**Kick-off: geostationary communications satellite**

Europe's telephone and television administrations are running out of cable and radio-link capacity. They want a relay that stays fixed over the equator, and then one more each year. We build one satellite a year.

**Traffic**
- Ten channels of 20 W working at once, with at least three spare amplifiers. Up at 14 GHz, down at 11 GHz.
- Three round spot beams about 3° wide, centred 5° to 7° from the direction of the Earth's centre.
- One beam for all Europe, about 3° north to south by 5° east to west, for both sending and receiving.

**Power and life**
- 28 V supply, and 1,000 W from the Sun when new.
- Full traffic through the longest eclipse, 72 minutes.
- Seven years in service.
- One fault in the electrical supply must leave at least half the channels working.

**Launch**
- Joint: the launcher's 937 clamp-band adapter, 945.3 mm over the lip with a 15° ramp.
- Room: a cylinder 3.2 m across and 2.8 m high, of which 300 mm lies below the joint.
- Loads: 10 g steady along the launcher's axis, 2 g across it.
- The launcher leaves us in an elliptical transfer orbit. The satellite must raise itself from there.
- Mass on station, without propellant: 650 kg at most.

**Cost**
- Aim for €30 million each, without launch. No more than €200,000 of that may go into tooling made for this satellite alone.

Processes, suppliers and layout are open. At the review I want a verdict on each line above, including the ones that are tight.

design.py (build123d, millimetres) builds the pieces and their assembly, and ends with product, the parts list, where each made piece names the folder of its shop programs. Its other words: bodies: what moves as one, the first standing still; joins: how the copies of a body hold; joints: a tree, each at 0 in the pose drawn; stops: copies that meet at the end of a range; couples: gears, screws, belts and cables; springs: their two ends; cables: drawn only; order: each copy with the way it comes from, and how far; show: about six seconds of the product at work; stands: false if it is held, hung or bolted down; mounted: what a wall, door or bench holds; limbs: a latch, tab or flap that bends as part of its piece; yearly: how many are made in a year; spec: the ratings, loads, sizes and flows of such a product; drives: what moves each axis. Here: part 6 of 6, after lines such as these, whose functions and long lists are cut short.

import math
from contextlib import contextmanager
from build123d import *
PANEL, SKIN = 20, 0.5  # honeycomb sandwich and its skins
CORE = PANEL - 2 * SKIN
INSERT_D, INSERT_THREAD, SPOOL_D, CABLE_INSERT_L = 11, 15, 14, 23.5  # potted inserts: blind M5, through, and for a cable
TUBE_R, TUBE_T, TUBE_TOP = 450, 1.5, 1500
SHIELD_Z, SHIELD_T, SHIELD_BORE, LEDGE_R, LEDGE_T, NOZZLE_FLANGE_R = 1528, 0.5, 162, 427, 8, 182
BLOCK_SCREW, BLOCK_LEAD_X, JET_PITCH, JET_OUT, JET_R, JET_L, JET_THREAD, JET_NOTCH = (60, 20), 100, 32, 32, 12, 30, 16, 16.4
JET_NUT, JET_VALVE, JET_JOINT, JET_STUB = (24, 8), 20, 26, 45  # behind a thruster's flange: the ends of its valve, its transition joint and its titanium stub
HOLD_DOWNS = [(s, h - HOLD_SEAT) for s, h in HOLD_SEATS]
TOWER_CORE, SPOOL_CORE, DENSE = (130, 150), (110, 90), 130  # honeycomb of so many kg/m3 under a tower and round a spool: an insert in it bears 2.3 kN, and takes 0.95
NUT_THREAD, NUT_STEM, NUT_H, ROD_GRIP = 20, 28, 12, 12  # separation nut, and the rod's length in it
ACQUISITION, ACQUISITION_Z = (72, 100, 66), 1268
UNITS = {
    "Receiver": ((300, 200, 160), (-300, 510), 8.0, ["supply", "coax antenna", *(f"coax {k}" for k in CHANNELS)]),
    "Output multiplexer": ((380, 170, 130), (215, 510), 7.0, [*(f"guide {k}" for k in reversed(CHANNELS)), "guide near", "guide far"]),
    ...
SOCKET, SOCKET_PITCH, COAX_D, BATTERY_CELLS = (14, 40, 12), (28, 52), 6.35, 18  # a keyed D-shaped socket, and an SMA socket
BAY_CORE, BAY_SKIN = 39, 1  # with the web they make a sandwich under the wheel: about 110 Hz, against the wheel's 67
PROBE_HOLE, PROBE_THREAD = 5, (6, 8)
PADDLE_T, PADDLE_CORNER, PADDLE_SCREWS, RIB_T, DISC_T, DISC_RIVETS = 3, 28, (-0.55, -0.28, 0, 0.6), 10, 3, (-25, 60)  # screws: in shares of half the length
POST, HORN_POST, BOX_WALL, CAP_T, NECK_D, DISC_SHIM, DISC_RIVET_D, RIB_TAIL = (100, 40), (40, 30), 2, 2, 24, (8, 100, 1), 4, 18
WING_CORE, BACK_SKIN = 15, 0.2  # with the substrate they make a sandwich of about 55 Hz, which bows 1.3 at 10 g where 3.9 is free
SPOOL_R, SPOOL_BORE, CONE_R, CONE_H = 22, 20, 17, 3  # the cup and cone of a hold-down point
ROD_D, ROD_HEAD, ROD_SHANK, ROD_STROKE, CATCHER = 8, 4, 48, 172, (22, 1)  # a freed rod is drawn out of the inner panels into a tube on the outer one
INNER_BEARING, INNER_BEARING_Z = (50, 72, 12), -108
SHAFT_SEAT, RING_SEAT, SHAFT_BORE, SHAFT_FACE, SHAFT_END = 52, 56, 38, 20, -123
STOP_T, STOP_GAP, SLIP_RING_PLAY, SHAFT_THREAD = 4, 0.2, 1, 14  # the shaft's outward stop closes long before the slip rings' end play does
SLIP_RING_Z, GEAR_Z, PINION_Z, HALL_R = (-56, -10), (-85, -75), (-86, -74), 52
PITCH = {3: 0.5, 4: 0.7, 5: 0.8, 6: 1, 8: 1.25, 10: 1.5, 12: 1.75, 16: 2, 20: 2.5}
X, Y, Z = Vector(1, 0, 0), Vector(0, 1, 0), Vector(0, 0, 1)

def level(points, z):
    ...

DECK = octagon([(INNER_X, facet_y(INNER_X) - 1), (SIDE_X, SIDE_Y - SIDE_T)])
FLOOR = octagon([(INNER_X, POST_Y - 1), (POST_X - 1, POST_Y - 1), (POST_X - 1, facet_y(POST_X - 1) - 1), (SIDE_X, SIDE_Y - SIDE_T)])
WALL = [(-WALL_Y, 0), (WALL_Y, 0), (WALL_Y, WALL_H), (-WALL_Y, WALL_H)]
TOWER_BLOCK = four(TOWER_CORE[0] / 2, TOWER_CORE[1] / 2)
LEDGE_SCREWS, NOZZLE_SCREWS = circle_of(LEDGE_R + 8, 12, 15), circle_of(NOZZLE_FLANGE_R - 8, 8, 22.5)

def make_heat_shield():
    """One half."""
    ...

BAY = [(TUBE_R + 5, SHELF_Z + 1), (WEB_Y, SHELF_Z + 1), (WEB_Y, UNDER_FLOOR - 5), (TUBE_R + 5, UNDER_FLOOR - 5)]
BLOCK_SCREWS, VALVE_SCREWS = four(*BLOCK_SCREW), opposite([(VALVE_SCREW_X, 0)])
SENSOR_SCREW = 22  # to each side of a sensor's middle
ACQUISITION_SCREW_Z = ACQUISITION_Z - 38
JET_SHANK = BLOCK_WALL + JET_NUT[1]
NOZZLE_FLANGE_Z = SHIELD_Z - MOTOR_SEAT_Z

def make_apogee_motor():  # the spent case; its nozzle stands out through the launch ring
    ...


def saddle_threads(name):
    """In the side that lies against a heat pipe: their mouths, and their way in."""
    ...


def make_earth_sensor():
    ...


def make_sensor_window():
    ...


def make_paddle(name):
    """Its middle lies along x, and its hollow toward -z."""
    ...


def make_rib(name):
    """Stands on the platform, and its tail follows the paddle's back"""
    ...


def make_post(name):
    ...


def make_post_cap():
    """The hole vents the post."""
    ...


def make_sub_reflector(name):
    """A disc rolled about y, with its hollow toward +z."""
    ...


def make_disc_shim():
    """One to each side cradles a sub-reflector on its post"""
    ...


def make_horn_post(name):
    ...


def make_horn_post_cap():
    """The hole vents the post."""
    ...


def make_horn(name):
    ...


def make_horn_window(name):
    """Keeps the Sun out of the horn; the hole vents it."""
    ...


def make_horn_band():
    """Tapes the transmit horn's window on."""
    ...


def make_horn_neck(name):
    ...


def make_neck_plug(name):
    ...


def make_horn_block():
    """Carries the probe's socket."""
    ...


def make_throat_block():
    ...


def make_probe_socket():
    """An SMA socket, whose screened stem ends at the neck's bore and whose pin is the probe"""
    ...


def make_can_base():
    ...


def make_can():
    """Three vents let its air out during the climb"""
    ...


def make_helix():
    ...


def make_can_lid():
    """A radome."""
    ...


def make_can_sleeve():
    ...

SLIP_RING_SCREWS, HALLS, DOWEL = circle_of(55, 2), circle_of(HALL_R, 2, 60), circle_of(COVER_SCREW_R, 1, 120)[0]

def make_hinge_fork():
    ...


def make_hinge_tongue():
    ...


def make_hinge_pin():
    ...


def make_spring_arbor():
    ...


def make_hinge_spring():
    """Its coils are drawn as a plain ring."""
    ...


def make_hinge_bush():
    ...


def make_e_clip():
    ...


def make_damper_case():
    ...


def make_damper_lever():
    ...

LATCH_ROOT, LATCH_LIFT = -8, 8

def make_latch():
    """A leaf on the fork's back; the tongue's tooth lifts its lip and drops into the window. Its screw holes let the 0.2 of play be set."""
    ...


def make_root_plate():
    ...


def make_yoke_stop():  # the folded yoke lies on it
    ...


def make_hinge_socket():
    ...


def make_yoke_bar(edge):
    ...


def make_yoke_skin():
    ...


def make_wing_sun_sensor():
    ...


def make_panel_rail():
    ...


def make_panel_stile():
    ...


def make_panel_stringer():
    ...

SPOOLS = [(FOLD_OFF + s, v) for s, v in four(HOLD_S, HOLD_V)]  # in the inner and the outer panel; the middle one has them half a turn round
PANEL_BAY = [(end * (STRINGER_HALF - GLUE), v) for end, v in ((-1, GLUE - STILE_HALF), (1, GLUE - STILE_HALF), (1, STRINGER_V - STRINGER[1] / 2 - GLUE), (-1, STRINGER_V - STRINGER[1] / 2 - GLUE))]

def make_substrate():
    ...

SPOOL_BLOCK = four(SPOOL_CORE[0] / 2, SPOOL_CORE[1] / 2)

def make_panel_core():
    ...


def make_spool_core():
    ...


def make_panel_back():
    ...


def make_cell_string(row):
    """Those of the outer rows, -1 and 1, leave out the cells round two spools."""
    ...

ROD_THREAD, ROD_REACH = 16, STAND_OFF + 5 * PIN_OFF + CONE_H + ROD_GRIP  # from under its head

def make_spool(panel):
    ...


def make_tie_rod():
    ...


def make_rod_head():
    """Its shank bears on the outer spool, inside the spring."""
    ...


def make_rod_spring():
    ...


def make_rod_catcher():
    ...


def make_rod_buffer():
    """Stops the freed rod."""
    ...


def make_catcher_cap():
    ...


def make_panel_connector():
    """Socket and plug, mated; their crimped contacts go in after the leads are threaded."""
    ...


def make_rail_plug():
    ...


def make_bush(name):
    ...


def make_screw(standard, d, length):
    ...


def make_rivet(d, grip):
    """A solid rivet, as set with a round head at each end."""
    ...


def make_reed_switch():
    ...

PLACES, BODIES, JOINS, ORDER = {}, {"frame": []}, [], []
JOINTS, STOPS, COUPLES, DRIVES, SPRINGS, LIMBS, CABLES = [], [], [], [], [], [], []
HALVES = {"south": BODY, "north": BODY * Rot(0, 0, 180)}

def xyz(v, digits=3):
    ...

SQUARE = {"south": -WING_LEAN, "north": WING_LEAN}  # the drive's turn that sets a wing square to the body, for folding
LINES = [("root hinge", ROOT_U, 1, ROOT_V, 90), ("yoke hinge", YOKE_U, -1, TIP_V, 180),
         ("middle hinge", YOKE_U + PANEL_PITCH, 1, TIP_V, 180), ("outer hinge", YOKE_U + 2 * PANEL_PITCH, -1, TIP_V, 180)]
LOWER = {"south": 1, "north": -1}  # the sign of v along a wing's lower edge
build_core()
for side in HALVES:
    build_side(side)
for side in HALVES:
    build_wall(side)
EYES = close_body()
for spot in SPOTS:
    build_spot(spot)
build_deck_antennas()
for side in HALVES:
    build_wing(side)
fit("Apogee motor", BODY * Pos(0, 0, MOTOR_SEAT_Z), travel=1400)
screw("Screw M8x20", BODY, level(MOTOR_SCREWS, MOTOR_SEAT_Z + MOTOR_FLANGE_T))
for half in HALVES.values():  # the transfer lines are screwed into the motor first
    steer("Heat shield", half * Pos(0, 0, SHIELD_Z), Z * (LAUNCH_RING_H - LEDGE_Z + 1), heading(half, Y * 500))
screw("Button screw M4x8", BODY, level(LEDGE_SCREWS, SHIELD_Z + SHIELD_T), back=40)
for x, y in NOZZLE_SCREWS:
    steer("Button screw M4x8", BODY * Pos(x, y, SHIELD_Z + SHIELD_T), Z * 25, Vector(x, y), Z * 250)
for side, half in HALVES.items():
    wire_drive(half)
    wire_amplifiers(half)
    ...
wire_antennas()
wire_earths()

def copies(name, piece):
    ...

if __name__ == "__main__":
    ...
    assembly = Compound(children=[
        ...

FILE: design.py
        *copies("Post cap", make_post_cap()),  # Post cap
        *copies("Transmit horn post", make_horn_post("Transmit")),  # Transmit horn post
        *copies("Horn post cap", make_horn_post_cap()),  # Horn post cap
        *copies("Transmit rib", make_rib("Transmit")),  # Transmit rib
        *copies("Receive post", make_post("Receive")),  # Receive post
        *copies("Receive horn post", make_horn_post("Receive")),  # Receive horn post
        *copies("Receive rib", make_rib("Receive")),  # Receive rib
        *copies("Spare post", make_post("Spare")),  # Spare post
        *copies("Spare horn post", make_horn_post("Spare")),  # Spare horn post
        *copies("Spare rib", make_rib("Spare")),  # Spare rib
        *copies("Transmit horn neck", make_horn_neck("Transmit horn")),  # Transmit horn neck
        *copies("Horn block", make_horn_block()),  # Horn block
        *copies("Probe socket", make_probe_socket()),  # Probe socket
        *copies("Transmit horn plug", make_neck_plug("Transmit horn")),  # Transmit horn plug

        *copies("Transmit horn", make_horn("Transmit horn")),  # Transmit horn
        *copies("Throat block", make_throat_block()),  # Throat block
        *copies("Horn band", make_horn_band()),  # Horn band
        *copies("Transmit horn window", make_horn_window("Transmit horn")),  # Transmit horn window
        *copies("Receive horn neck", make_horn_neck("Receive horn")),  # Receive horn neck
        *copies("Receive horn plug", make_neck_plug("Receive horn")),  # Receive horn plug
        *copies("Receive horn", make_horn("Receive horn")),  # Receive horn
        *copies("Receive horn window", make_horn_window("Receive horn")),  # Receive horn window
        *copies("Transmit sub-reflector", make_sub_reflector("Transmit")),  # Transmit sub-reflector
        *copies("Transmit paddle", make_paddle("Transmit")),  # Transmit paddle
        *copies("Receive sub-reflector", make_sub_reflector("Receive")),  # Receive sub-reflector
        *copies("Receive paddle", make_paddle("Receive")),  # Receive paddle
        *copies("Spare sub-reflector", make_sub_reflector("Spare")),  # Spare sub-reflector
        *copies("Spare paddle", make_paddle("Spare")),  # Spare paddle
        *copies("Disc shim", make_disc_shim()),  # Disc shim
        *copies("Rivet 4x5", make_rivet(DISC_RIVET_D, DISC_T + BOX_WALL)),  # Rivet 4x5
        *copies("Button screw M4x12", make_screw("ISO7380", 4, 12)),  # Button screw M4x12
        *copies("Can base", make_can_base()),  # Can base
        *copies("Can", make_can()),  # Can
        *copies("Helix", make_helix()),  # Helix
        *copies("Can lid", make_can_lid()),  # Can lid
        *copies("Can sleeve", make_can_sleeve()),  # Can sleeve
        *copies("Earth sensor", make_earth_sensor()),  # Earth sensor
        *copies("Sensor window", make_sensor_window()),  # Sensor window
        *copies("Root plate", make_root_plate()),  # Root plate
        *copies("Hinge socket", make_hinge_socket()),  # Hinge socket
        *copies("Hinge fork", make_hinge_fork()),  # Hinge fork
        *copies("Yoke stop", make_yoke_stop()),  # Yoke stop
        *copies("Screw M5x20", make_screw("ISO4762", 5, 20)),  # Screw M5x20
        *copies("Screw M6x20", make_screw("ISO4762", 6, 20)),  # Screw M6x20
        *copies("Hinge spring", make_hinge_spring()),  # Hinge spring
        *copies("Spring arbor", make_spring_arbor()),  # Spring arbor
        *copies("Yoke skin", make_yoke_skin()),  # Yoke skin
        *copies("Yoke outer bar", make_yoke_bar("outer")),  # Yoke outer bar
        *copies("Yoke inner bar", make_yoke_bar("inner")),  # Yoke inner bar
        *copies("Yoke bush", make_bush("Yoke bush")),  # Yoke bush
        *copies("Wing sun sensor", make_wing_sun_sensor()),  # Wing sun sensor
        *copies("Hinge tongue", make_hinge_tongue()),  # Hinge tongue
        *copies("Hinge bush", make_hinge_bush()),  # Hinge bush
        *copies("Hinge pin", make_hinge_pin()),  # Hinge pin
        *copies("E-clip", make_e_clip()),  # E-clip
        *copies("Latch", make_latch()),  # Latch
        *copies("Button screw M4x8", make_screw("ISO7380", 4, 8)),  # Button screw M4x8
        *copies("Reed switch", make_reed_switch()),  # Reed switch
        *copies("Damper case", make_damper_case()),  # Damper case
        *copies("Damper lever", make_damper_lever()),  # Damper lever
        *copies("Screw M4x20", make_screw("ISO4762", 4, 20)),  # Screw M4x20
        *copies("Screw M4x16", make_screw("ISO4762", 4, 16)),  # Screw M4x16
        *copies("Panel stringer", make_panel_stringer()),  # Panel stringer
        *copies("Panel stile", make_panel_stile()),  # Panel stile
        *copies("Panel rail", make_panel_rail()),  # Panel rail
        *copies("Stile bush", make_bush("Stile bush")),  # Stile bush
        *copies("Substrate", make_substrate()),  # Substrate
        *copies("Panel core", make_panel_core()),  # Panel core
        *copies("Spool core", make_spool_core()),  # Spool core
        *copies("Panel back", make_panel_back()),  # Panel back
        *copies("Panel connector", make_panel_connector()),  # Panel connector
        *copies("Inner spool", make_spool("Inner")),  # Inner spool
        *copies("Middle spool", make_spool("Middle")),  # Middle spool
        *copies("Outer spool", make_spool("Outer")),  # Outer spool
        *copies("Cell string", make_cell_string(0)),  # Cell string
        *copies("Left cell string", make_cell_string(1)),  # Left cell string
        *copies("Right cell string", make_cell_string(-1)),  # Right cell string
        *copies("Button screw M5x10", make_screw("ISO7380", 5, 10)),  # Button screw M5x10
        *copies("Rail plug", make_rail_plug()),  # Rail plug
        *copies("Rod spring", make_rod_spring()),  # Rod spring
        *copies("Rod head", make_rod_head()),  # Rod head
        *copies("Tie rod", make_tie_rod()),  # Tie rod
        *copies("Rod catcher", make_rod_catcher()),  # Rod catcher
        *copies("Rod buffer", make_rod_buffer()),  # Rod buffer
        *copies("Catcher cap", make_catcher_cap()),  # Catcher cap
        *copies("Apogee motor", make_apogee_motor()),  # Apogee motor
        *copies("Screw M8x20", make_screw("ISO4762", 8, 20)),  # Screw M8x20
        *copies("Heat shield", make_heat_shield()),  # Heat shield
    ])

# ---------------------------------------------------------------- the product
SHEET, PLATE, STRONG, SECTION = "aluminium 5052-H32", "aluminium 6061-T6", "aluminium 7075-T6", "aluminium 6063-T6"
TITANIUM, STAINLESS, SPRING_STEEL, GEAR_STEEL, FILM = "titanium grade 2", "stainless steel 303", "stainless spring steel 301", "alloy steel 42CrMo4", "PET"
AMBER, WHITE, BLACK, GRAPHITE, TAN = "#c2601a paint", "#f2f0ec paint", "#141414 paint", "#38383a paint", "#c8ac84 paint"
BLANKET, HEM, CELLS = "#c2601a plastic", "#b06e1c plastic", "#1a1c28 plastic"
BARE, POLISHED, MIRROR = "aluminium", "polished aluminium", "#6c7078 chrome"
BLACK_ANODISED, GREY_ANODISED = "#141414 anodised aluminium", "#38383a anodised aluminium"


def made(folder, material, finish, **more):
    return {"folder": folder, "material": material, "finish": finish, **more}


def bought(name, material, finish, grams, *threads):
    return {"bought": name, "material": material, "finish": finish, "grams": round(grams, 1), **({"threads": [t for group in threads for t in group]} if threads else {})}


def thread(d, starts, way, length, male=False, pitch=None):
    return [{"male": male, "d": d, "pitch": pitch or PITCH[d], "from": xyz(p), "to": xyz(Vector(*p) + way * length)} for p in starts]


def honeycomb(corners, less=0, t=CORE, density=50):
    area = abs(sum(a[0] * b[1] - a[1] * b[0] for a, b in zip(corners, [*corners[1:], corners[0]]))) / 2 - less
    return bought(f"vented aluminium honeycomb core, {t:.0f} mm, {density} kg/m3, cut to size", "aluminium honeycomb", BARE, area * t * density / 1e6)


REDUCER = "strain wave reducer, cup component set 14, 100 to 1, 7.8 N m"
STEPPER = "vacuum stepper motor size 15, 1.8 degrees, 0.13 N m, 28 V 0.3 A, main and spare sets of centre-tapped windings"
SLIP_RINGS = "through-bore slip ring, bore 56, 8 power rings 50 V 7.5 A and 10 signal rings"
RESOLVER = "brushless resolver size 11, dual wound, 5 V"
STRING = "silicon solar cell string, 20 x 40 cells under cover glass on polyimide, with blocking diode"
WHEEL = "momentum wheel 45 N m s at 4000 rpm, 0.1 N m, 28 V 60 W, with brushless motor and driver"
DAMPER = "rotary viscous damper 30 x 30, 25 N m s/rad, with foot and lever"
THRUSTER = "hydrazine thruster 0.5 N with valve, bed heater, heat barrier and a transition joint to its titanium weld stub, 28 V 5 W"


def folds(amount):
    return {f"{side} {name}": fold * amount for side in HALVES for name, _, _, _, fold in LINES}


def latches(lift):
    return {limb["name"]: lift for limb in LIMBS}


def rods(travel):
    return {joint["name"]: travel for joint in JOINTS if joint["type"] == "slide"}


def track(turn):
    """Both wings so far from square, the same way round."""
    return {f"{side} wing drive": SQUARE[side] + turn * LOWER[side] for side in HALVES}


product = {
    "name": "ECS communications satellite",
    "yearly": 1,
    "pieces": {
        "Deck outer skin": made("deck_outer_skin", PLATE, BARE),
        "Deck core": honeycomb(DECK),
        "Deck inner skin": made("deck_inner_skin", PLATE, BARE),
        "Potted insert": bought("potted sandwich insert M5, 11 x 19.5", PLATE, BARE, 4, thread(5, [(0, 0, 0)], -Z, INSERT_THREAD)),
        "Antenna insert": bought("potted sandwich insert M5, 11 x 20", PLATE, BARE, 4, thread(5, [(0, 0, 0)], -Z, INSERT_THREAD)),
        "Cable insert": bought("potted sandwich insert for a cable, 14 x 23.5, bore 8", "PEI", "beige plastic", 3),
        "Feed-through": bought("SMA feed-through, socket to socket, 18 GHz, for a 20 mm panel", "stainless steel", "stainless steel", 25),
        "Attitude control unit": bought("attitude control computer with gyros, 28 V 25 W", PLATE, BLACK, UNITS["Attitude control unit"][2] * 1000),
        "Screw M5x12": {"bought": "ISO4762 M5x12", "finish": "stainless steel"},
        "Telemetry transponder": bought("telemetry and command transponder, 28 V 20 W", PLATE, BLACK, UNITS["Telemetry transponder"][2] * 1000),
        "Firing unit": bought("pyrotechnic firing unit with safe and arm relays, five outputs, 28 V 5 A for 10 ms", PLATE, BLACK, UNITS["Firing unit"][2] * 1000),
        "Safe and arm device": bought("safe and arm device for a solid motor, with its detonator in a rotor that turns it out of line, 28 V", PLATE, BLACK, UNITS["Safe and arm device"][2] * 1000),
        "Arming socket": bought("circular arming connector with its flight plug", PLATE, BARE, 25),
        "Thrust tube": made("thrust_tube", SHEET, BARE),
        "Tube ring": made("tube_ring", SECTION, BARE),
        "Motor ring": made("motor_ring", SECTION, BARE),
        "Lower liner": made("lower_liner", FILM, BLANKET),
        "Upper liner": made("upper_liner", FILM, BLANKET),
        "Dome blanket": made("dome_blanket", FILM, BLANKET),
        "Rivet 5x4.6": {"bought": "RIVET 5x4.6", "material": "aluminium", "finish": BARE},
        "Rivet 5x6.6": {"bought": "RIVET 5x6.6", "material": "aluminium", "finish": BARE},
        "Rivet 5x9.6": {"bought": "RIVET 5x9.6", "material": "aluminium", "finish": BARE},
        "Shear web": made("shear_web", SHEET, BARE),
        "Wheel core": honeycomb(BAY, t=BAY_CORE),
        "Wheel skin": made("wheel_skin", PLATE, BARE),
        "Gusset": made("gusset", SHEET, BARE),
        "Gusset bush": made("gusset_bush", "PTFE", "black plastic"),
        "Wheel case": bought(WHEEL, PLATE, BARE, 3000),
        "Wheel rotor": bought(WHEEL, "stainless steel", "stainless steel", 5500),
        "Screw M5x16": {"bought": "ISO4762 M5x16", "finish": "stainless steel"},
        "Lock nut M5": {"bought": "ISO7040 M5", "finish": "stainless steel"},
        "Receiver": bought("14 GHz receiver with its input multiplexer and ring switch, seven outputs, 28 V 15 W", PLATE, BARE, UNITS["Receiver"][2] * 1000),
        "Output multiplexer": bought("11 GHz output multiplexer with isolators and ring switch, seven WR75 inputs and two outputs", PLATE, BARE, UNITS["Output multiplexer"][2] * 1000),
        "Tank shelf": made("tank_shelf", SHEET, BARE),
        "Tank beam": made("tank_beam", SHEET, BARE),
        "Clinch nut": {"bought": "CLINCH M5"},
        "Girth washer": bought("insulating washer 5.5 x 12 x 2", "glass laminate", "beige plastic", 0.3),
        "Girth ring": made("girth_ring", TITANIUM, "titanium"),
        "Tank half": made("tank_half", TITANIUM, "titanium"),
        "Tank boss": made("tank_boss", TITANIUM, "titanium"),
        "Tank vane": made("tank_vane", TITANIUM, "titanium"),
        "Tank heater": bought("foil heater 28 V 12 W with thermostat and thermal cut-out, shaped to the tank", "polyimide", BLANKET, 60),
        "Fill valve": bought("fill and drain valve with a 6.35 weld stub", TITANIUM, "titanium", 60),
        "Floor inner skin": made("floor_inner_skin", PLATE, BARE),
        "Floor core": honeycomb(FLOOR, math.pi * TUBE_R ** 2),
        "Floor outer skin": made("floor_outer_skin", PLATE, BARE),
        "Thruster seat": made("thruster_seat", TITANIUM, "titanium"),
        "Battery": bought(f"nickel-cadmium battery, {BATTERY_CELLS} cells, 40 Ah, with a 20 W heater, thermostat and thermal cut-out", PLATE, BARE, UNITS["Battery"][2] * 1000,
                          thread(5, *saddle_threads("Battery"), INSERT_THREAD)),
        "Power regulator": bought("switching shunt regulator, battery charger and boost discharger with load relays and fuses, 28 V 600 W", PLATE, BLACK, UNITS["Power regulator"][2] * 1000,
                                  thread(5, *saddle_threads("Power regulator"), INSERT_THREAD)),
        "Heat pipe": bought("ammonia heat pipe 20 x 12, bent, with flange and saddle, 150 W m", SECTION, BARE, 720),
        "Screw M5x30": {"bought": "ISO4762 M5x30", "finish": "stainless steel"},
        "Side cleat": made("side_cleat", SECTION, BARE),
        "Wall cleat": made("wall_cleat", SECTION, BARE),
        "Side panel": made("side_panel", PLATE, BARE),
        "Side stiffener": made("side_stiffener", SECTION, BARE),
        "Pipe saddle": bought("stand-off saddle for a 6.35 pipe, 22 high", "PEI", "beige plastic", 8),
        "Side bush": made("side_bush", "PTFE", "black plastic"),
        "Sensor hood": made("sensor_hood", SHEET, AMBER),
        "Sun sensor": bought("Sun sensor head, 28 V 1 W", PLATE, WHITE, 900, thread(4, [(x, 0, 0) for x in (-SENSOR_SCREW, SENSOR_SCREW)], Z, 10)),
        "Sensor mask": made("sensor_mask", SHEET, BLACK),
        "Sensor baffle": made("sensor_baffle", SHEET, GRAPHITE),
        "Acquisition sensor": bought("Sun acquisition sensor, 28 V 0.5 W", PLATE, AMBER, 450, thread(4, [(x, ACQUISITION_SCREW_Z - ACQUISITION_Z, 0) for x in (-SENSOR_SCREW, SENSOR_SCREW)], Z, 10)),
        "Screw M4x12": {"bought": "ISO4762 M4x12", "finish": "stainless steel"},
        "Thruster block": made("thruster_block", PLATE, AMBER),
        "Latch valve": bought("twin hydrazine latch valve, one for each branch, with filter, pressure gauge, weld stubs and terminals for line heaters, 28 V, 22 bar", TITANIUM, "titanium", 1400,
                              thread(5, level(VALVE_SCREWS, 0), -Z, 10)),
        "Manifold": made("manifold", TITANIUM, "titanium"),
        "Jet pipe": made("jet_pipe", TITANIUM, "titanium"),
        "Row pipe": made("row_pipe", TITANIUM, "titanium"),
        "Patch heater": bought("foil heater 28 V 3 W with thermostat and thermal cut-out", "polyimide", BLANKET, 4),
        "Countersunk screw M5x12": {"bought": "ISO10642 M5x12", "finish": "stainless steel"},
        "Propellant pipe": made("propellant_pipe", TITANIUM, "titanium"),
        "Gas pipe": made("gas_pipe", TITANIUM, "titanium"),
        "Drain pipe": made("drain_pipe", TITANIUM, "titanium"),
        "Branch pipe": made("branch_pipe", TITANIUM, "titanium"),
        "Wall inner skin": made("wall_inner_skin", PLATE, BLACK),
        "Wall core": honeycomb(WALL, len(HOLD_DOWNS) * math.prod(TOWER_CORE)),
        "Tower core": honeycomb(TOWER_BLOCK, density=DENSE),
        "Wall outer skin": made("wall_outer_skin", PLATE, BARE),
        "Through insert": bought("potted sandwich insert, through, countersunk for M5, 14 x 20", PLATE, BARE, 6.5),
        "Drive case": made("drive_case", PLATE, BARE),
        "Dowel": {"bought": "ISO2338 5x12"},
        "Bearing 6800 inner ring": {"bought": "BEARING 6800"},
        "Bearing 6800 outer ring": {"bought": "BEARING 6800"},
        "Bearing 61812 inner ring": bought("thin section bearing 60 x 78 x 10, radial, 11.4 kN", "bearing steel", "ground steel", 43),
        "Bearing 61812 outer ring": bought("thin section bearing 60 x 78 x 10, radial, 11.4 kN", "bearing steel", "ground steel", 60),
        "Lip seal": bought("rotary shaft seal 66 x 80 x 7, FKM", "rubber FKM", "black rubber", 18),
        "Drive shaft": made("drive_shaft", STRONG, BARE, threads=thread(INNER_BEARING[0], [(0, 0, SHAFT_END)], Z, SHAFT_THREAD, True, 1.5)),
        "Shaft key": bought("parallel key DIN6885 A 6 x 6 x 25, steel C45", "steel C45", "bright steel", 6.7),
        "Slip ring stator": bought(SLIP_RINGS, PLATE, "black plastic", 280, thread(3, level(SLIP_RING_SCREWS, SLIP_RING_Z[1]), -Z, 8)),
        "Slip ring rotor": bought(SLIP_RINGS, "gold-plated rings in epoxy", "gold", 200),
        "Countersunk screw M3x16": {"bought": "ISO10642 M3x16", "finish": "stainless steel"},
        "Drive gear": made("drive_gear", STRONG, GREY_ANODISED),
        "Magnet": {"bought": "MAGNET 6x3"},
        "Drive cover": made("drive_cover", PLATE, BARE),
        "Gearhead": made("gearhead", PLATE, BARE),
        "Bearing 6805 inner ring": {"bought": "BEARING 6805"},
        "Bearing 6805 outer ring": {"bought": "BEARING 6805"},
        "Pinion shaft": made("pinion_shaft", STAINLESS, "stainless steel"),
        "Circular spline": bought(REDUCER, "cast iron", "grey steel", 45),
        "Flexspline": bought(REDUCER, "alloy steel", "bright steel", 18),
        "Screw M3x8": {"bought": "ISO4762 M3x8", "finish": "stainless steel"},
        "Motor spacer": made("motor_spacer", PLATE, BARE),
        "Stepper stator": bought(STEPPER, "laminated steel", "stainless steel", 170),
        "Stepper rotor": bought(STEPPER, "magnet steel", "bright steel", 50),
        "Wave generator": bought(REDUCER, "bearing steel", "bright steel", 27, thread(3, [(3, 0, 8)], X, 4.3)),
        "Set screw M3x4": {"bought": "ISO4026 M3x4", "finish": "stainless steel"},
        "Screw M3x20": {"bought": "ISO4762 M3x20", "finish": "stainless steel"},
        "Pinion key": bought("parallel key DIN6885 A 3 x 3 x 10, steel C45", "steel C45", "bright steel", 0.7),
        "Pinion": made("pinion", GEAR_STEEL, "blackened steel"),
        "Pinion spacer": made("pinion_spacer", STAINLESS, "stainless steel"),
        "Countersunk screw M3x12": {"bought": "ISO10642 M3x12", "finish": "stainless steel"},
        "Resolver case": bought(RESOLVER, "stainless steel", "stainless steel", 90),
        "Resolver rotor": bought(RESOLVER, "stainless steel", "bright steel", 30),
        "Sensor pinion": made("sensor_pinion", GEAR_STEEL, "blackened steel"),
        "Hall sensor": bought("Hall sensor M8, 5 V, open collector", "stainless steel", "stainless steel", 10, thread(8, [(0, 0, 0)], Z, 9.5, True)),
        "Wave spring": bought("nested wave spring of three turns for a 72 bore, free height 6.5, 800 N at 4", "stainless spring steel", "stainless steel", 14),
        "Bearing 61910 inner ring": bought("ball bearing 61910, 50 x 72 x 12, 14.6 kN", "bearing steel", "ground steel", 52),
        "Bearing 61910 outer ring": bought("ball bearing 61910, 50 x 72 x 12, 14.6 kN", "bearing steel", "ground steel", 80),
        "Stop ring": made("stop_ring", STRONG, BARE),
        "Ring nut": bought("bearing lock nut KM10, M50 x 1.5", "steel", "bright steel", 140, thread(50, [(0, 0, 0)], Z, 11, pitch=1.5)),
        "Root connector": bought("keyed circular connector, 18 ways, 7.5 A, socket and plug", PLATE, BARE, 45),
        "Drive hub": made("drive_hub", PLATE, BLACK_ANODISED),
        "Drive box": made("drive_box", PLATE, BLACK_ANODISED),
        "Drive board": made("drive_board", "FR4", "green plastic"),
        "Box lid": made("box_lid", SHEET, BLACK_ANODISED),
        "Screw M3x12": {"bought": "ISO4762 M3x12", "finish": "stainless steel"},
        "Tube amplifier": bought("travelling-wave tube amplifier 11 GHz 20 W with its supply and radiating collector, 28 V 55 W", PLATE, BARE, 2600, thread(6, [(0, 0, PANEL)], -Z, 16)),
        "Spare tube amplifier": bought("travelling-wave tube amplifier 11 GHz 20 W with its supply, 28 V 55 W", PLATE, BARE, 2500),
        "Corner post": made("corner_post", PLATE, BARE),
        "Post bracket": made("post_bracket", PLATE, BARE),
        "Screw M5x35": {"bought": "ISO4762 M5x35", "finish": "stainless steel"},
        "Countersunk screw M5x30": {"bought": "ISO10642 M5x30", "finish": "stainless steel"},
        "Mirror field": bought("optical solar reflector: silvered glass tiles 40 x 40, absorptance 0.08, emittance 0.8, conductive coated, laid to size on a carrier", "glass", MIRROR, 1000),
        "Collector cowl": made("collector_cowl", PLATE, POLISHED),
        "Collector radiator": made("collector_radiator", PLATE, BLACK),
        "Screw M6x50": {"bought": "ISO4762 M6x50", "finish": "stainless steel"},
        "Hold-down": made("hold_down", PLATE, WHITE),
        "Separation nut": bought("pyrotechnic separation nut for an M8 rod, 30 kN, with cup, fired", "stainless steel", WHITE, 180, thread(NUT_THREAD, [(0, 0, 0)], -Z, NUT_STEM, True)),
        "Wall blanket": made("wall_blanket", FILM, BLANKET),
        "Wall hem": made("wall_hem", FILM, HEM),
        "Mirror tape": made("mirror_tape", FILM, HEM),
        "Flap": made("flap", SHEET, AMBER),
        "Side blanket": made("side_blanket", FILM, BLANKET),
        "Side hem": made("side_hem", FILM, HEM),
        "Seam tape": made("seam_tape", FILM, HEM),
        "Facet hem": made("facet_hem", FILM, HEM),
        "Small patch": made("small_patch", FILM, HEM),
        "Large patch": made("large_patch", FILM, HEM),
        "Jet patch": made("jet_patch", FILM, BLANKET),
        "Thruster": bought(THRUSTER, "nickel alloy", "stainless steel", 70, thread(JET_THREAD, [(0, 0, 0)], -Z, JET_SHANK, True)),
        "Thruster inlet": bought(THRUSTER, TITANIUM, "titanium", 1.1),
        "Jet nut": bought("slotted ring nut M16, 24 x 8, stainless A2", "stainless steel", "stainless steel", 14, thread(JET_THREAD, [(0, 0, 0)], Z, JET_NUT[1])),
        "Block wrap": made("block_wrap", FILM, BLANKET),
        "Hood wrap": made("hood_wrap", FILM, BLANKET),
        "Top blanket": made("top_blanket", FILM, BLANKET),
        "Tube blanket": made("tube_blanket", FILM, BLANKET),
        "Launch ring": made("launch_ring", SECTION, BARE),
        "Deck blanket": made("deck_blanket", FILM, BLANKET),
        "Blanket stud": made("blanket_stud", PLATE, BARE),
        "Eye bolt": bought("eye bolt DIN580 M12, 340 kg, stainless A2", "stainless steel", "stainless steel", 163, thread(12, [(0, 0, 0)], -Z, 20.5, True)),
        "Spot base": made("spot_base", SHEET, AMBER),
        "Drum": made("drum", SHEET, AMBER),
        "Steep drum": made("steep_drum", SHEET, AMBER),
        "Rim lug": made("rim_lug", SHEET, AMBER),
        "Guide tie": made("guide_tie", SHEET, WHITE),
        "Atlantic riser": made("atlantic_riser", SECTION, AMBER),
        "East riser": made("east_riser", SECTION, AMBER),
        "West riser": made("west_riser", SECTION, AMBER),
        "Riser flange": made("riser_flange", PLATE, AMBER),
        "Guide adapter": bought("WR75 waveguide to coaxial adapter, end launch, 11 GHz 100 W", PLATE, BARE, 90),
        "Dish": made("dish", SHEET, WHITE),
        "Dish ring": made("dish_ring", SHEET, TAN),
        "Dish cap": made("dish_cap", SHEET, WHITE),
        "Feed tube": made("feed_tube", PLATE, WHITE),
        "Waveguide": made("waveguide", SECTION, WHITE),
        "Guide stub": made("guide_stub", SECTION, WHITE),
        "Guide leg": made("guide_leg", SECTION, WHITE),
        "Feed fin": made("feed_fin", SHEET, WHITE),
        "Guide flange": made("guide_flange", PLATE, WHITE),
        "Guide foot": made("guide_foot", PLATE, WHITE),
        "Guide cheek": made("guide_cheek", SHEET, WHITE),
        "Feed plug": made("feed_plug", PLATE, WHITE),
        "Feed collar": made("feed_collar", PLATE, WHITE),
        "Feed horn": made("feed_horn", PLATE, TAN),
        "Stay": made("stay", PLATE, BLACK_ANODISED),
        "Platform": made("platform", SHEET, AMBER),
        "Transmit post": made("transmit_post", SECTION, AMBER),
        "Post cap": made("post_cap", SHEET, AMBER),
        "Transmit horn post": made("transmit_horn_post", SECTION, AMBER),
        "Horn post cap": made("horn_post_cap", SHEET, AMBER),
        "Transmit rib": made("transmit_rib", SHEET, AMBER),
        "Receive post": made("receive_post", SECTION, AMBER),
        "Receive horn post": made("receive_horn_post", SECTION, AMBER),
        "Receive rib": made("receive_rib", SHEET, AMBER),
        "Spare post": made("spare_post", SECTION, AMBER),
        "Spare horn post": made("spare_horn_post", SECTION, AMBER),
        "Spare rib": made("spare_rib", SHEET, AMBER),
        "Transmit horn neck": made("transmit_horn_neck", PLATE, WHITE),
        "Horn block": made("horn_block", PLATE, WHITE),
        "Probe socket": bought("SMA waveguide probe with an M6 stem, 18 GHz 100 W", "stainless steel", "stainless steel", 8, thread(PROBE_THREAD[0], [(0, 0, 0)], -Z, PROBE_THREAD[1], True)),
        "Transmit horn plug": made("transmit_horn_plug", PLATE, WHITE),
        "Transmit horn": made("transmit_horn", PLATE, WHITE),
        "Throat block": made("throat_block", PLATE, WHITE),
        "Horn band": made("horn_band", FILM, HEM),
        "Transmit horn window": made("transmit_horn_window", FILM, "#c8ac84 plastic"),
        "Receive horn neck": made("receive_horn_neck", PLATE, WHITE),
        "Receive horn plug": made("receive_horn_plug", PLATE, WHITE),
        "Receive horn": made("receive_horn", PLATE, WHITE),
        "Receive horn window": made("receive_horn_window", FILM, "#c8ac84 plastic"),
        "Transmit sub-reflector": made("transmit_sub_reflector", SHEET, WHITE),
        "Transmit paddle": made("transmit_paddle", SHEET, WHITE),
        "Receive sub-reflector": made("receive_sub_reflector", SHEET, WHITE),
        "Receive paddle": made("receive_paddle", SHEET, WHITE),
        "Spare sub-reflector": made("spare_sub_reflector", SHEET, WHITE),
        "Spare paddle": made("spare_paddle", SHEET, WHITE),
        "Disc shim": made("disc_shim", SHEET, BARE),
        "Rivet 4x5": {"bought": "RIVET 4x5", "material": "aluminium", "finish": WHITE},
        "Button screw M4x12": {"bought": "ISO7380 M4x12", "finish": "stainless steel"},
        "Can base": made("can_base", SHEET, AMBER),
        "Can": made("can", SECTION, BARE),
        "Helix": bought("S-band helix antenna on its foot, 40 x 120", "glass laminate", "beige plastic", 90),
        "Can lid": made("can_lid", FILM, "#9c9c98 plastic"),
        "Can sleeve": made("can_sleeve", FILM, BLANKET),
        "Earth sensor": bought("infrared Earth sensor, 28 V 4 W, with two isolated supplies and outputs", PLATE, AMBER, 2500),
        "Sensor window": bought("germanium infrared window, 128 x 163 x 2", "germanium", "chrome", 222),
        "Root plate": made("root_plate", PLATE, GRAPHITE),
        "Hinge socket": made("hinge_socket", SECTION, GRAPHITE),
        "Hinge fork": made("hinge_fork", STRONG, GREY_ANODISED),
        "Yoke stop": made("yoke_stop", PLATE, GREY_ANODISED),
        "Screw M5x20": {"bought": "ISO4762 M5x20", "finish": "stainless steel"},
        "Screw M6x20": {"bought": "ISO4762 M6x20", "finish": "stainless steel"},
        "Hinge spring": made("hinge_spring", SPRING_STEEL, "stainless steel"),
        "Spring arbor": made("spring_arbor", "PTFE", "white plastic"),
        "Yoke skin": made("yoke_skin", PLATE, GRAPHITE),
        "Yoke outer bar": made("yoke_outer_bar", SECTION, GRAPHITE),
        "Yoke inner bar": made("yoke_inner_bar", SECTION, GRAPHITE),
        "Yoke bush": made("yoke_bush", "PTFE", "black plastic"),
        "Wing sun sensor": bought("analogue Sun sensor, 5 V", PLATE, BLACK, 30),
        "Hinge tongue": made("hinge_tongue", STRONG, GREY_ANODISED),
        "Hinge bush": bought("flanged composite bush 8 x 10 x 7.5, flange 15", "mild steel strip with sintered bronze and PTFE lining", "tin-plated steel", 2.3),
        "Hinge pin": made("hinge_pin", STAINLESS, "stainless steel"),
        "E-clip": {"bought": "DIN6799 7"},
        "Latch": made("latch", SPRING_STEEL, "stainless steel", flexible=True),
        "Button screw M4x8": {"bought": "ISO7380 M4x8", "finish": "stainless steel"},
        "Reed switch": bought("potted reed switch, 16 x 12 x 7, 28 V 0.1 A", "epoxy", "black plastic", 3),
        "Damper case": bought(DAMPER, PLATE, GREY_ANODISED, 70),
        "Damper lever": bought(DAMPER, "stainless steel", "stainless steel", 20),
        "Screw M4x20": {"bought": "ISO4762 M4x20", "finish": "stainless steel"},
        "Screw M4x16": {"bought": "ISO4762 M4x16", "finish": "stainless steel"},
        "Panel stringer": made("panel_stringer", SECTION, GRAPHITE),
        "Panel stile": made("panel_stile", SECTION, GRAPHITE),
        "Panel rail": made("panel_rail", SECTION, GRAPHITE),
        "Stile bush": made("stile_bush", "PTFE", "black plastic"),
        "Substrate": made("substrate", PLATE, "#222222 paint"),
        "Panel core": honeycomb(PANEL_BAY, len(SPOOLS) * math.prod(SPOOL_CORE), WING_CORE, 32),
        "Spool core": honeycomb(SPOOL_BLOCK, math.pi * SPOOL_R ** 2, WING_CORE, DENSE),
        "Panel back": made("panel_back", PLATE, "#222222 paint"),
        "Panel connector": bought("keyed D connector, 15 ways, 7.5 A, socket and plug with jack screws", PLATE, BLACK, 25),
        "Inner spool": made("inner_spool", STRONG, GREY_ANODISED),
        "Middle spool": made("middle_spool", STRONG, GREY_ANODISED),
        "Outer spool": made("outer_spool", STRONG, GREY_ANODISED),
        "Cell string": bought(f"{STRING}, 30 V 66 W", "glass", CELLS, 620),
        "Left cell string": bought(f"{STRING}, with two gaps on the left, 30 V 64 W", "glass", CELLS, 615),
        "Right cell string": bought(f"{STRING}, with two gaps on the right, 30 V 64 W", "glass", CELLS, 615),
        "Button screw M5x10": {"bought": "ISO7380 M5x10", "finish": "stainless steel"},
        "Rail plug": made("rail_plug", PLATE, GREY_ANODISED),
        "Rod spring": made("rod_spring", "stainless steel 304", "stainless steel"),
        "Rod head": made("rod_head", GEAR_STEEL, "blackened steel", threads=thread(ROD_D, [(0, 0, 0)], Z, ROD_THREAD)),
        "Tie rod": made("tie_rod", GEAR_STEEL, "blackened steel", threads=thread(ROD_D, [(0, 0, -2), (0, 0, -ROD_REACH)], Z, ROD_THREAD, True)),
        "Rod catcher": made("rod_catcher", SECTION, GREY_ANODISED),
        "Rod buffer": bought("rubber sleeve 16 x 20 x 15, FKM, 90 Shore A", "rubber FKM", "black rubber", 3),
        "Catcher cap": made("catcher_cap", PLATE, GREY_ANODISED),
        "Apogee motor": bought("solid apogee motor MAGE 2 with two through-bulkhead initiators, spent", "aramid composite", "#5a4a30 paint", 42000,
                               thread(4, level(NOZZLE_SCREWS, NOZZLE_FLANGE_Z), -Z, LEDGE_T)),
        "Screw M8x20": {"bought": "ISO4762 M8x20", "finish": "stainless steel"},
        "Heat shield": made("heat_shield", TITANIUM, "titanium"),
    },
    "bodies": BODIES,
    "joins": JOINS,
    "joints": JOINTS,
    "stops": STOPS,
    "couples": COUPLES,
    "limbs": LIMBS,
    "springs": SPRINGS,
    "drives": DRIVES,
    # Rails, in each half of the satellite:
    #   array, 30 V: nine strings give 19.4 A new, 17 after seven years and 15.1 then at solstice; a twin 4 mm lead from each panel to the slip rings, then 7 mm to the regulator
    #   battery, 21.6 V 40 Ah: 8 mm to the regulator, which charges it at 2 A round the equinoxes, and boosts it to the bus in their eclipses
    #   bus, 28 V 14.2 A on average, and 15 with the wall in shade: from the regulator's fused relays, each on its own socket, to seven amplifiers (2 A each, five lit),
    #     wheel (0.5 A; 2.2 in spin-up), receiver, control unit and transponder (2.1 A), one of two drive boards (0.7 A), the rotor of the safe and arm device,
    #     and the heaters of battery, tanks, valve, manifolds and pipes (0.9 A; 1.7 in shade);
    #     the regulator shorts the strings that it doesn't need, so it makes 35 W of heat, which a heat pipe takes to the wall, as another does the battery's
    #   firing, 28 V 5 A for 10 ms: from the firing unit, by way of the arming plug, in screened pairs to the four separation nuts and to the safe and arm device,
    #     whose transfer line lights the apogee motor
    #   logic, 0.05 A: from each drive board's own regulators, 3.3 V for the controller and its pull-ups, and 5 V for line driver, comparators and sensors
    # Drivers and inputs:
    #   stepper, 28 V 0.3 A a winding: four transistors on each drive board, plug "motor"; it holds by its detent through 605 to 1, and has no brake
    #   resolver, index sensor, and the wing's Sun sensor by way of the slip rings: each drive board's plugs of those names
    #   four reed switches, one on each hinge line: a 1.6 mm pair from each to the slip rings, then 2.5 mm to the transponder
    #   wheel: its own driver, commanded by the control unit, as are the drive boards, eight thrusters, and the latch valve's two solenoids, which shut off four each
    #   Sun, acquisition and Earth sensors, and the pressure gauge: the control unit; the one Earth sensor has a lead to each half's
    #   a satellite has no stop button: a ground command opens the regulator's relays, which cuts the drives
    "cables": CABLES,
    "order": ORDER,
    "show": [
        {"move": track(0) | latches(LATCH_LIFT), "seconds": 0.5},
        {"move": folds(1), "seconds": 1.5},
        {"move": rods(ROD_STROKE), "seconds": 0.3},
        {"move": rods(0), "seconds": 0.2},
        {"move": folds(0), "seconds": 2},
        {"move": latches(0), "seconds": 0.2},
        {"move": track(360) | {f"{side} momentum wheel": 1440 * LOWER[side] for side in HALVES}, "seconds": 3, "steady": True},
    ],
    "stands": False,
    "mounted": EYES,
    # The mass is an estimate: about 640 kg on station, less 120 kg of hydrazine
    "spec": {"size": [13820, 2350, None], "grams": 520000, "volts": 28, "watts": 1000},
}
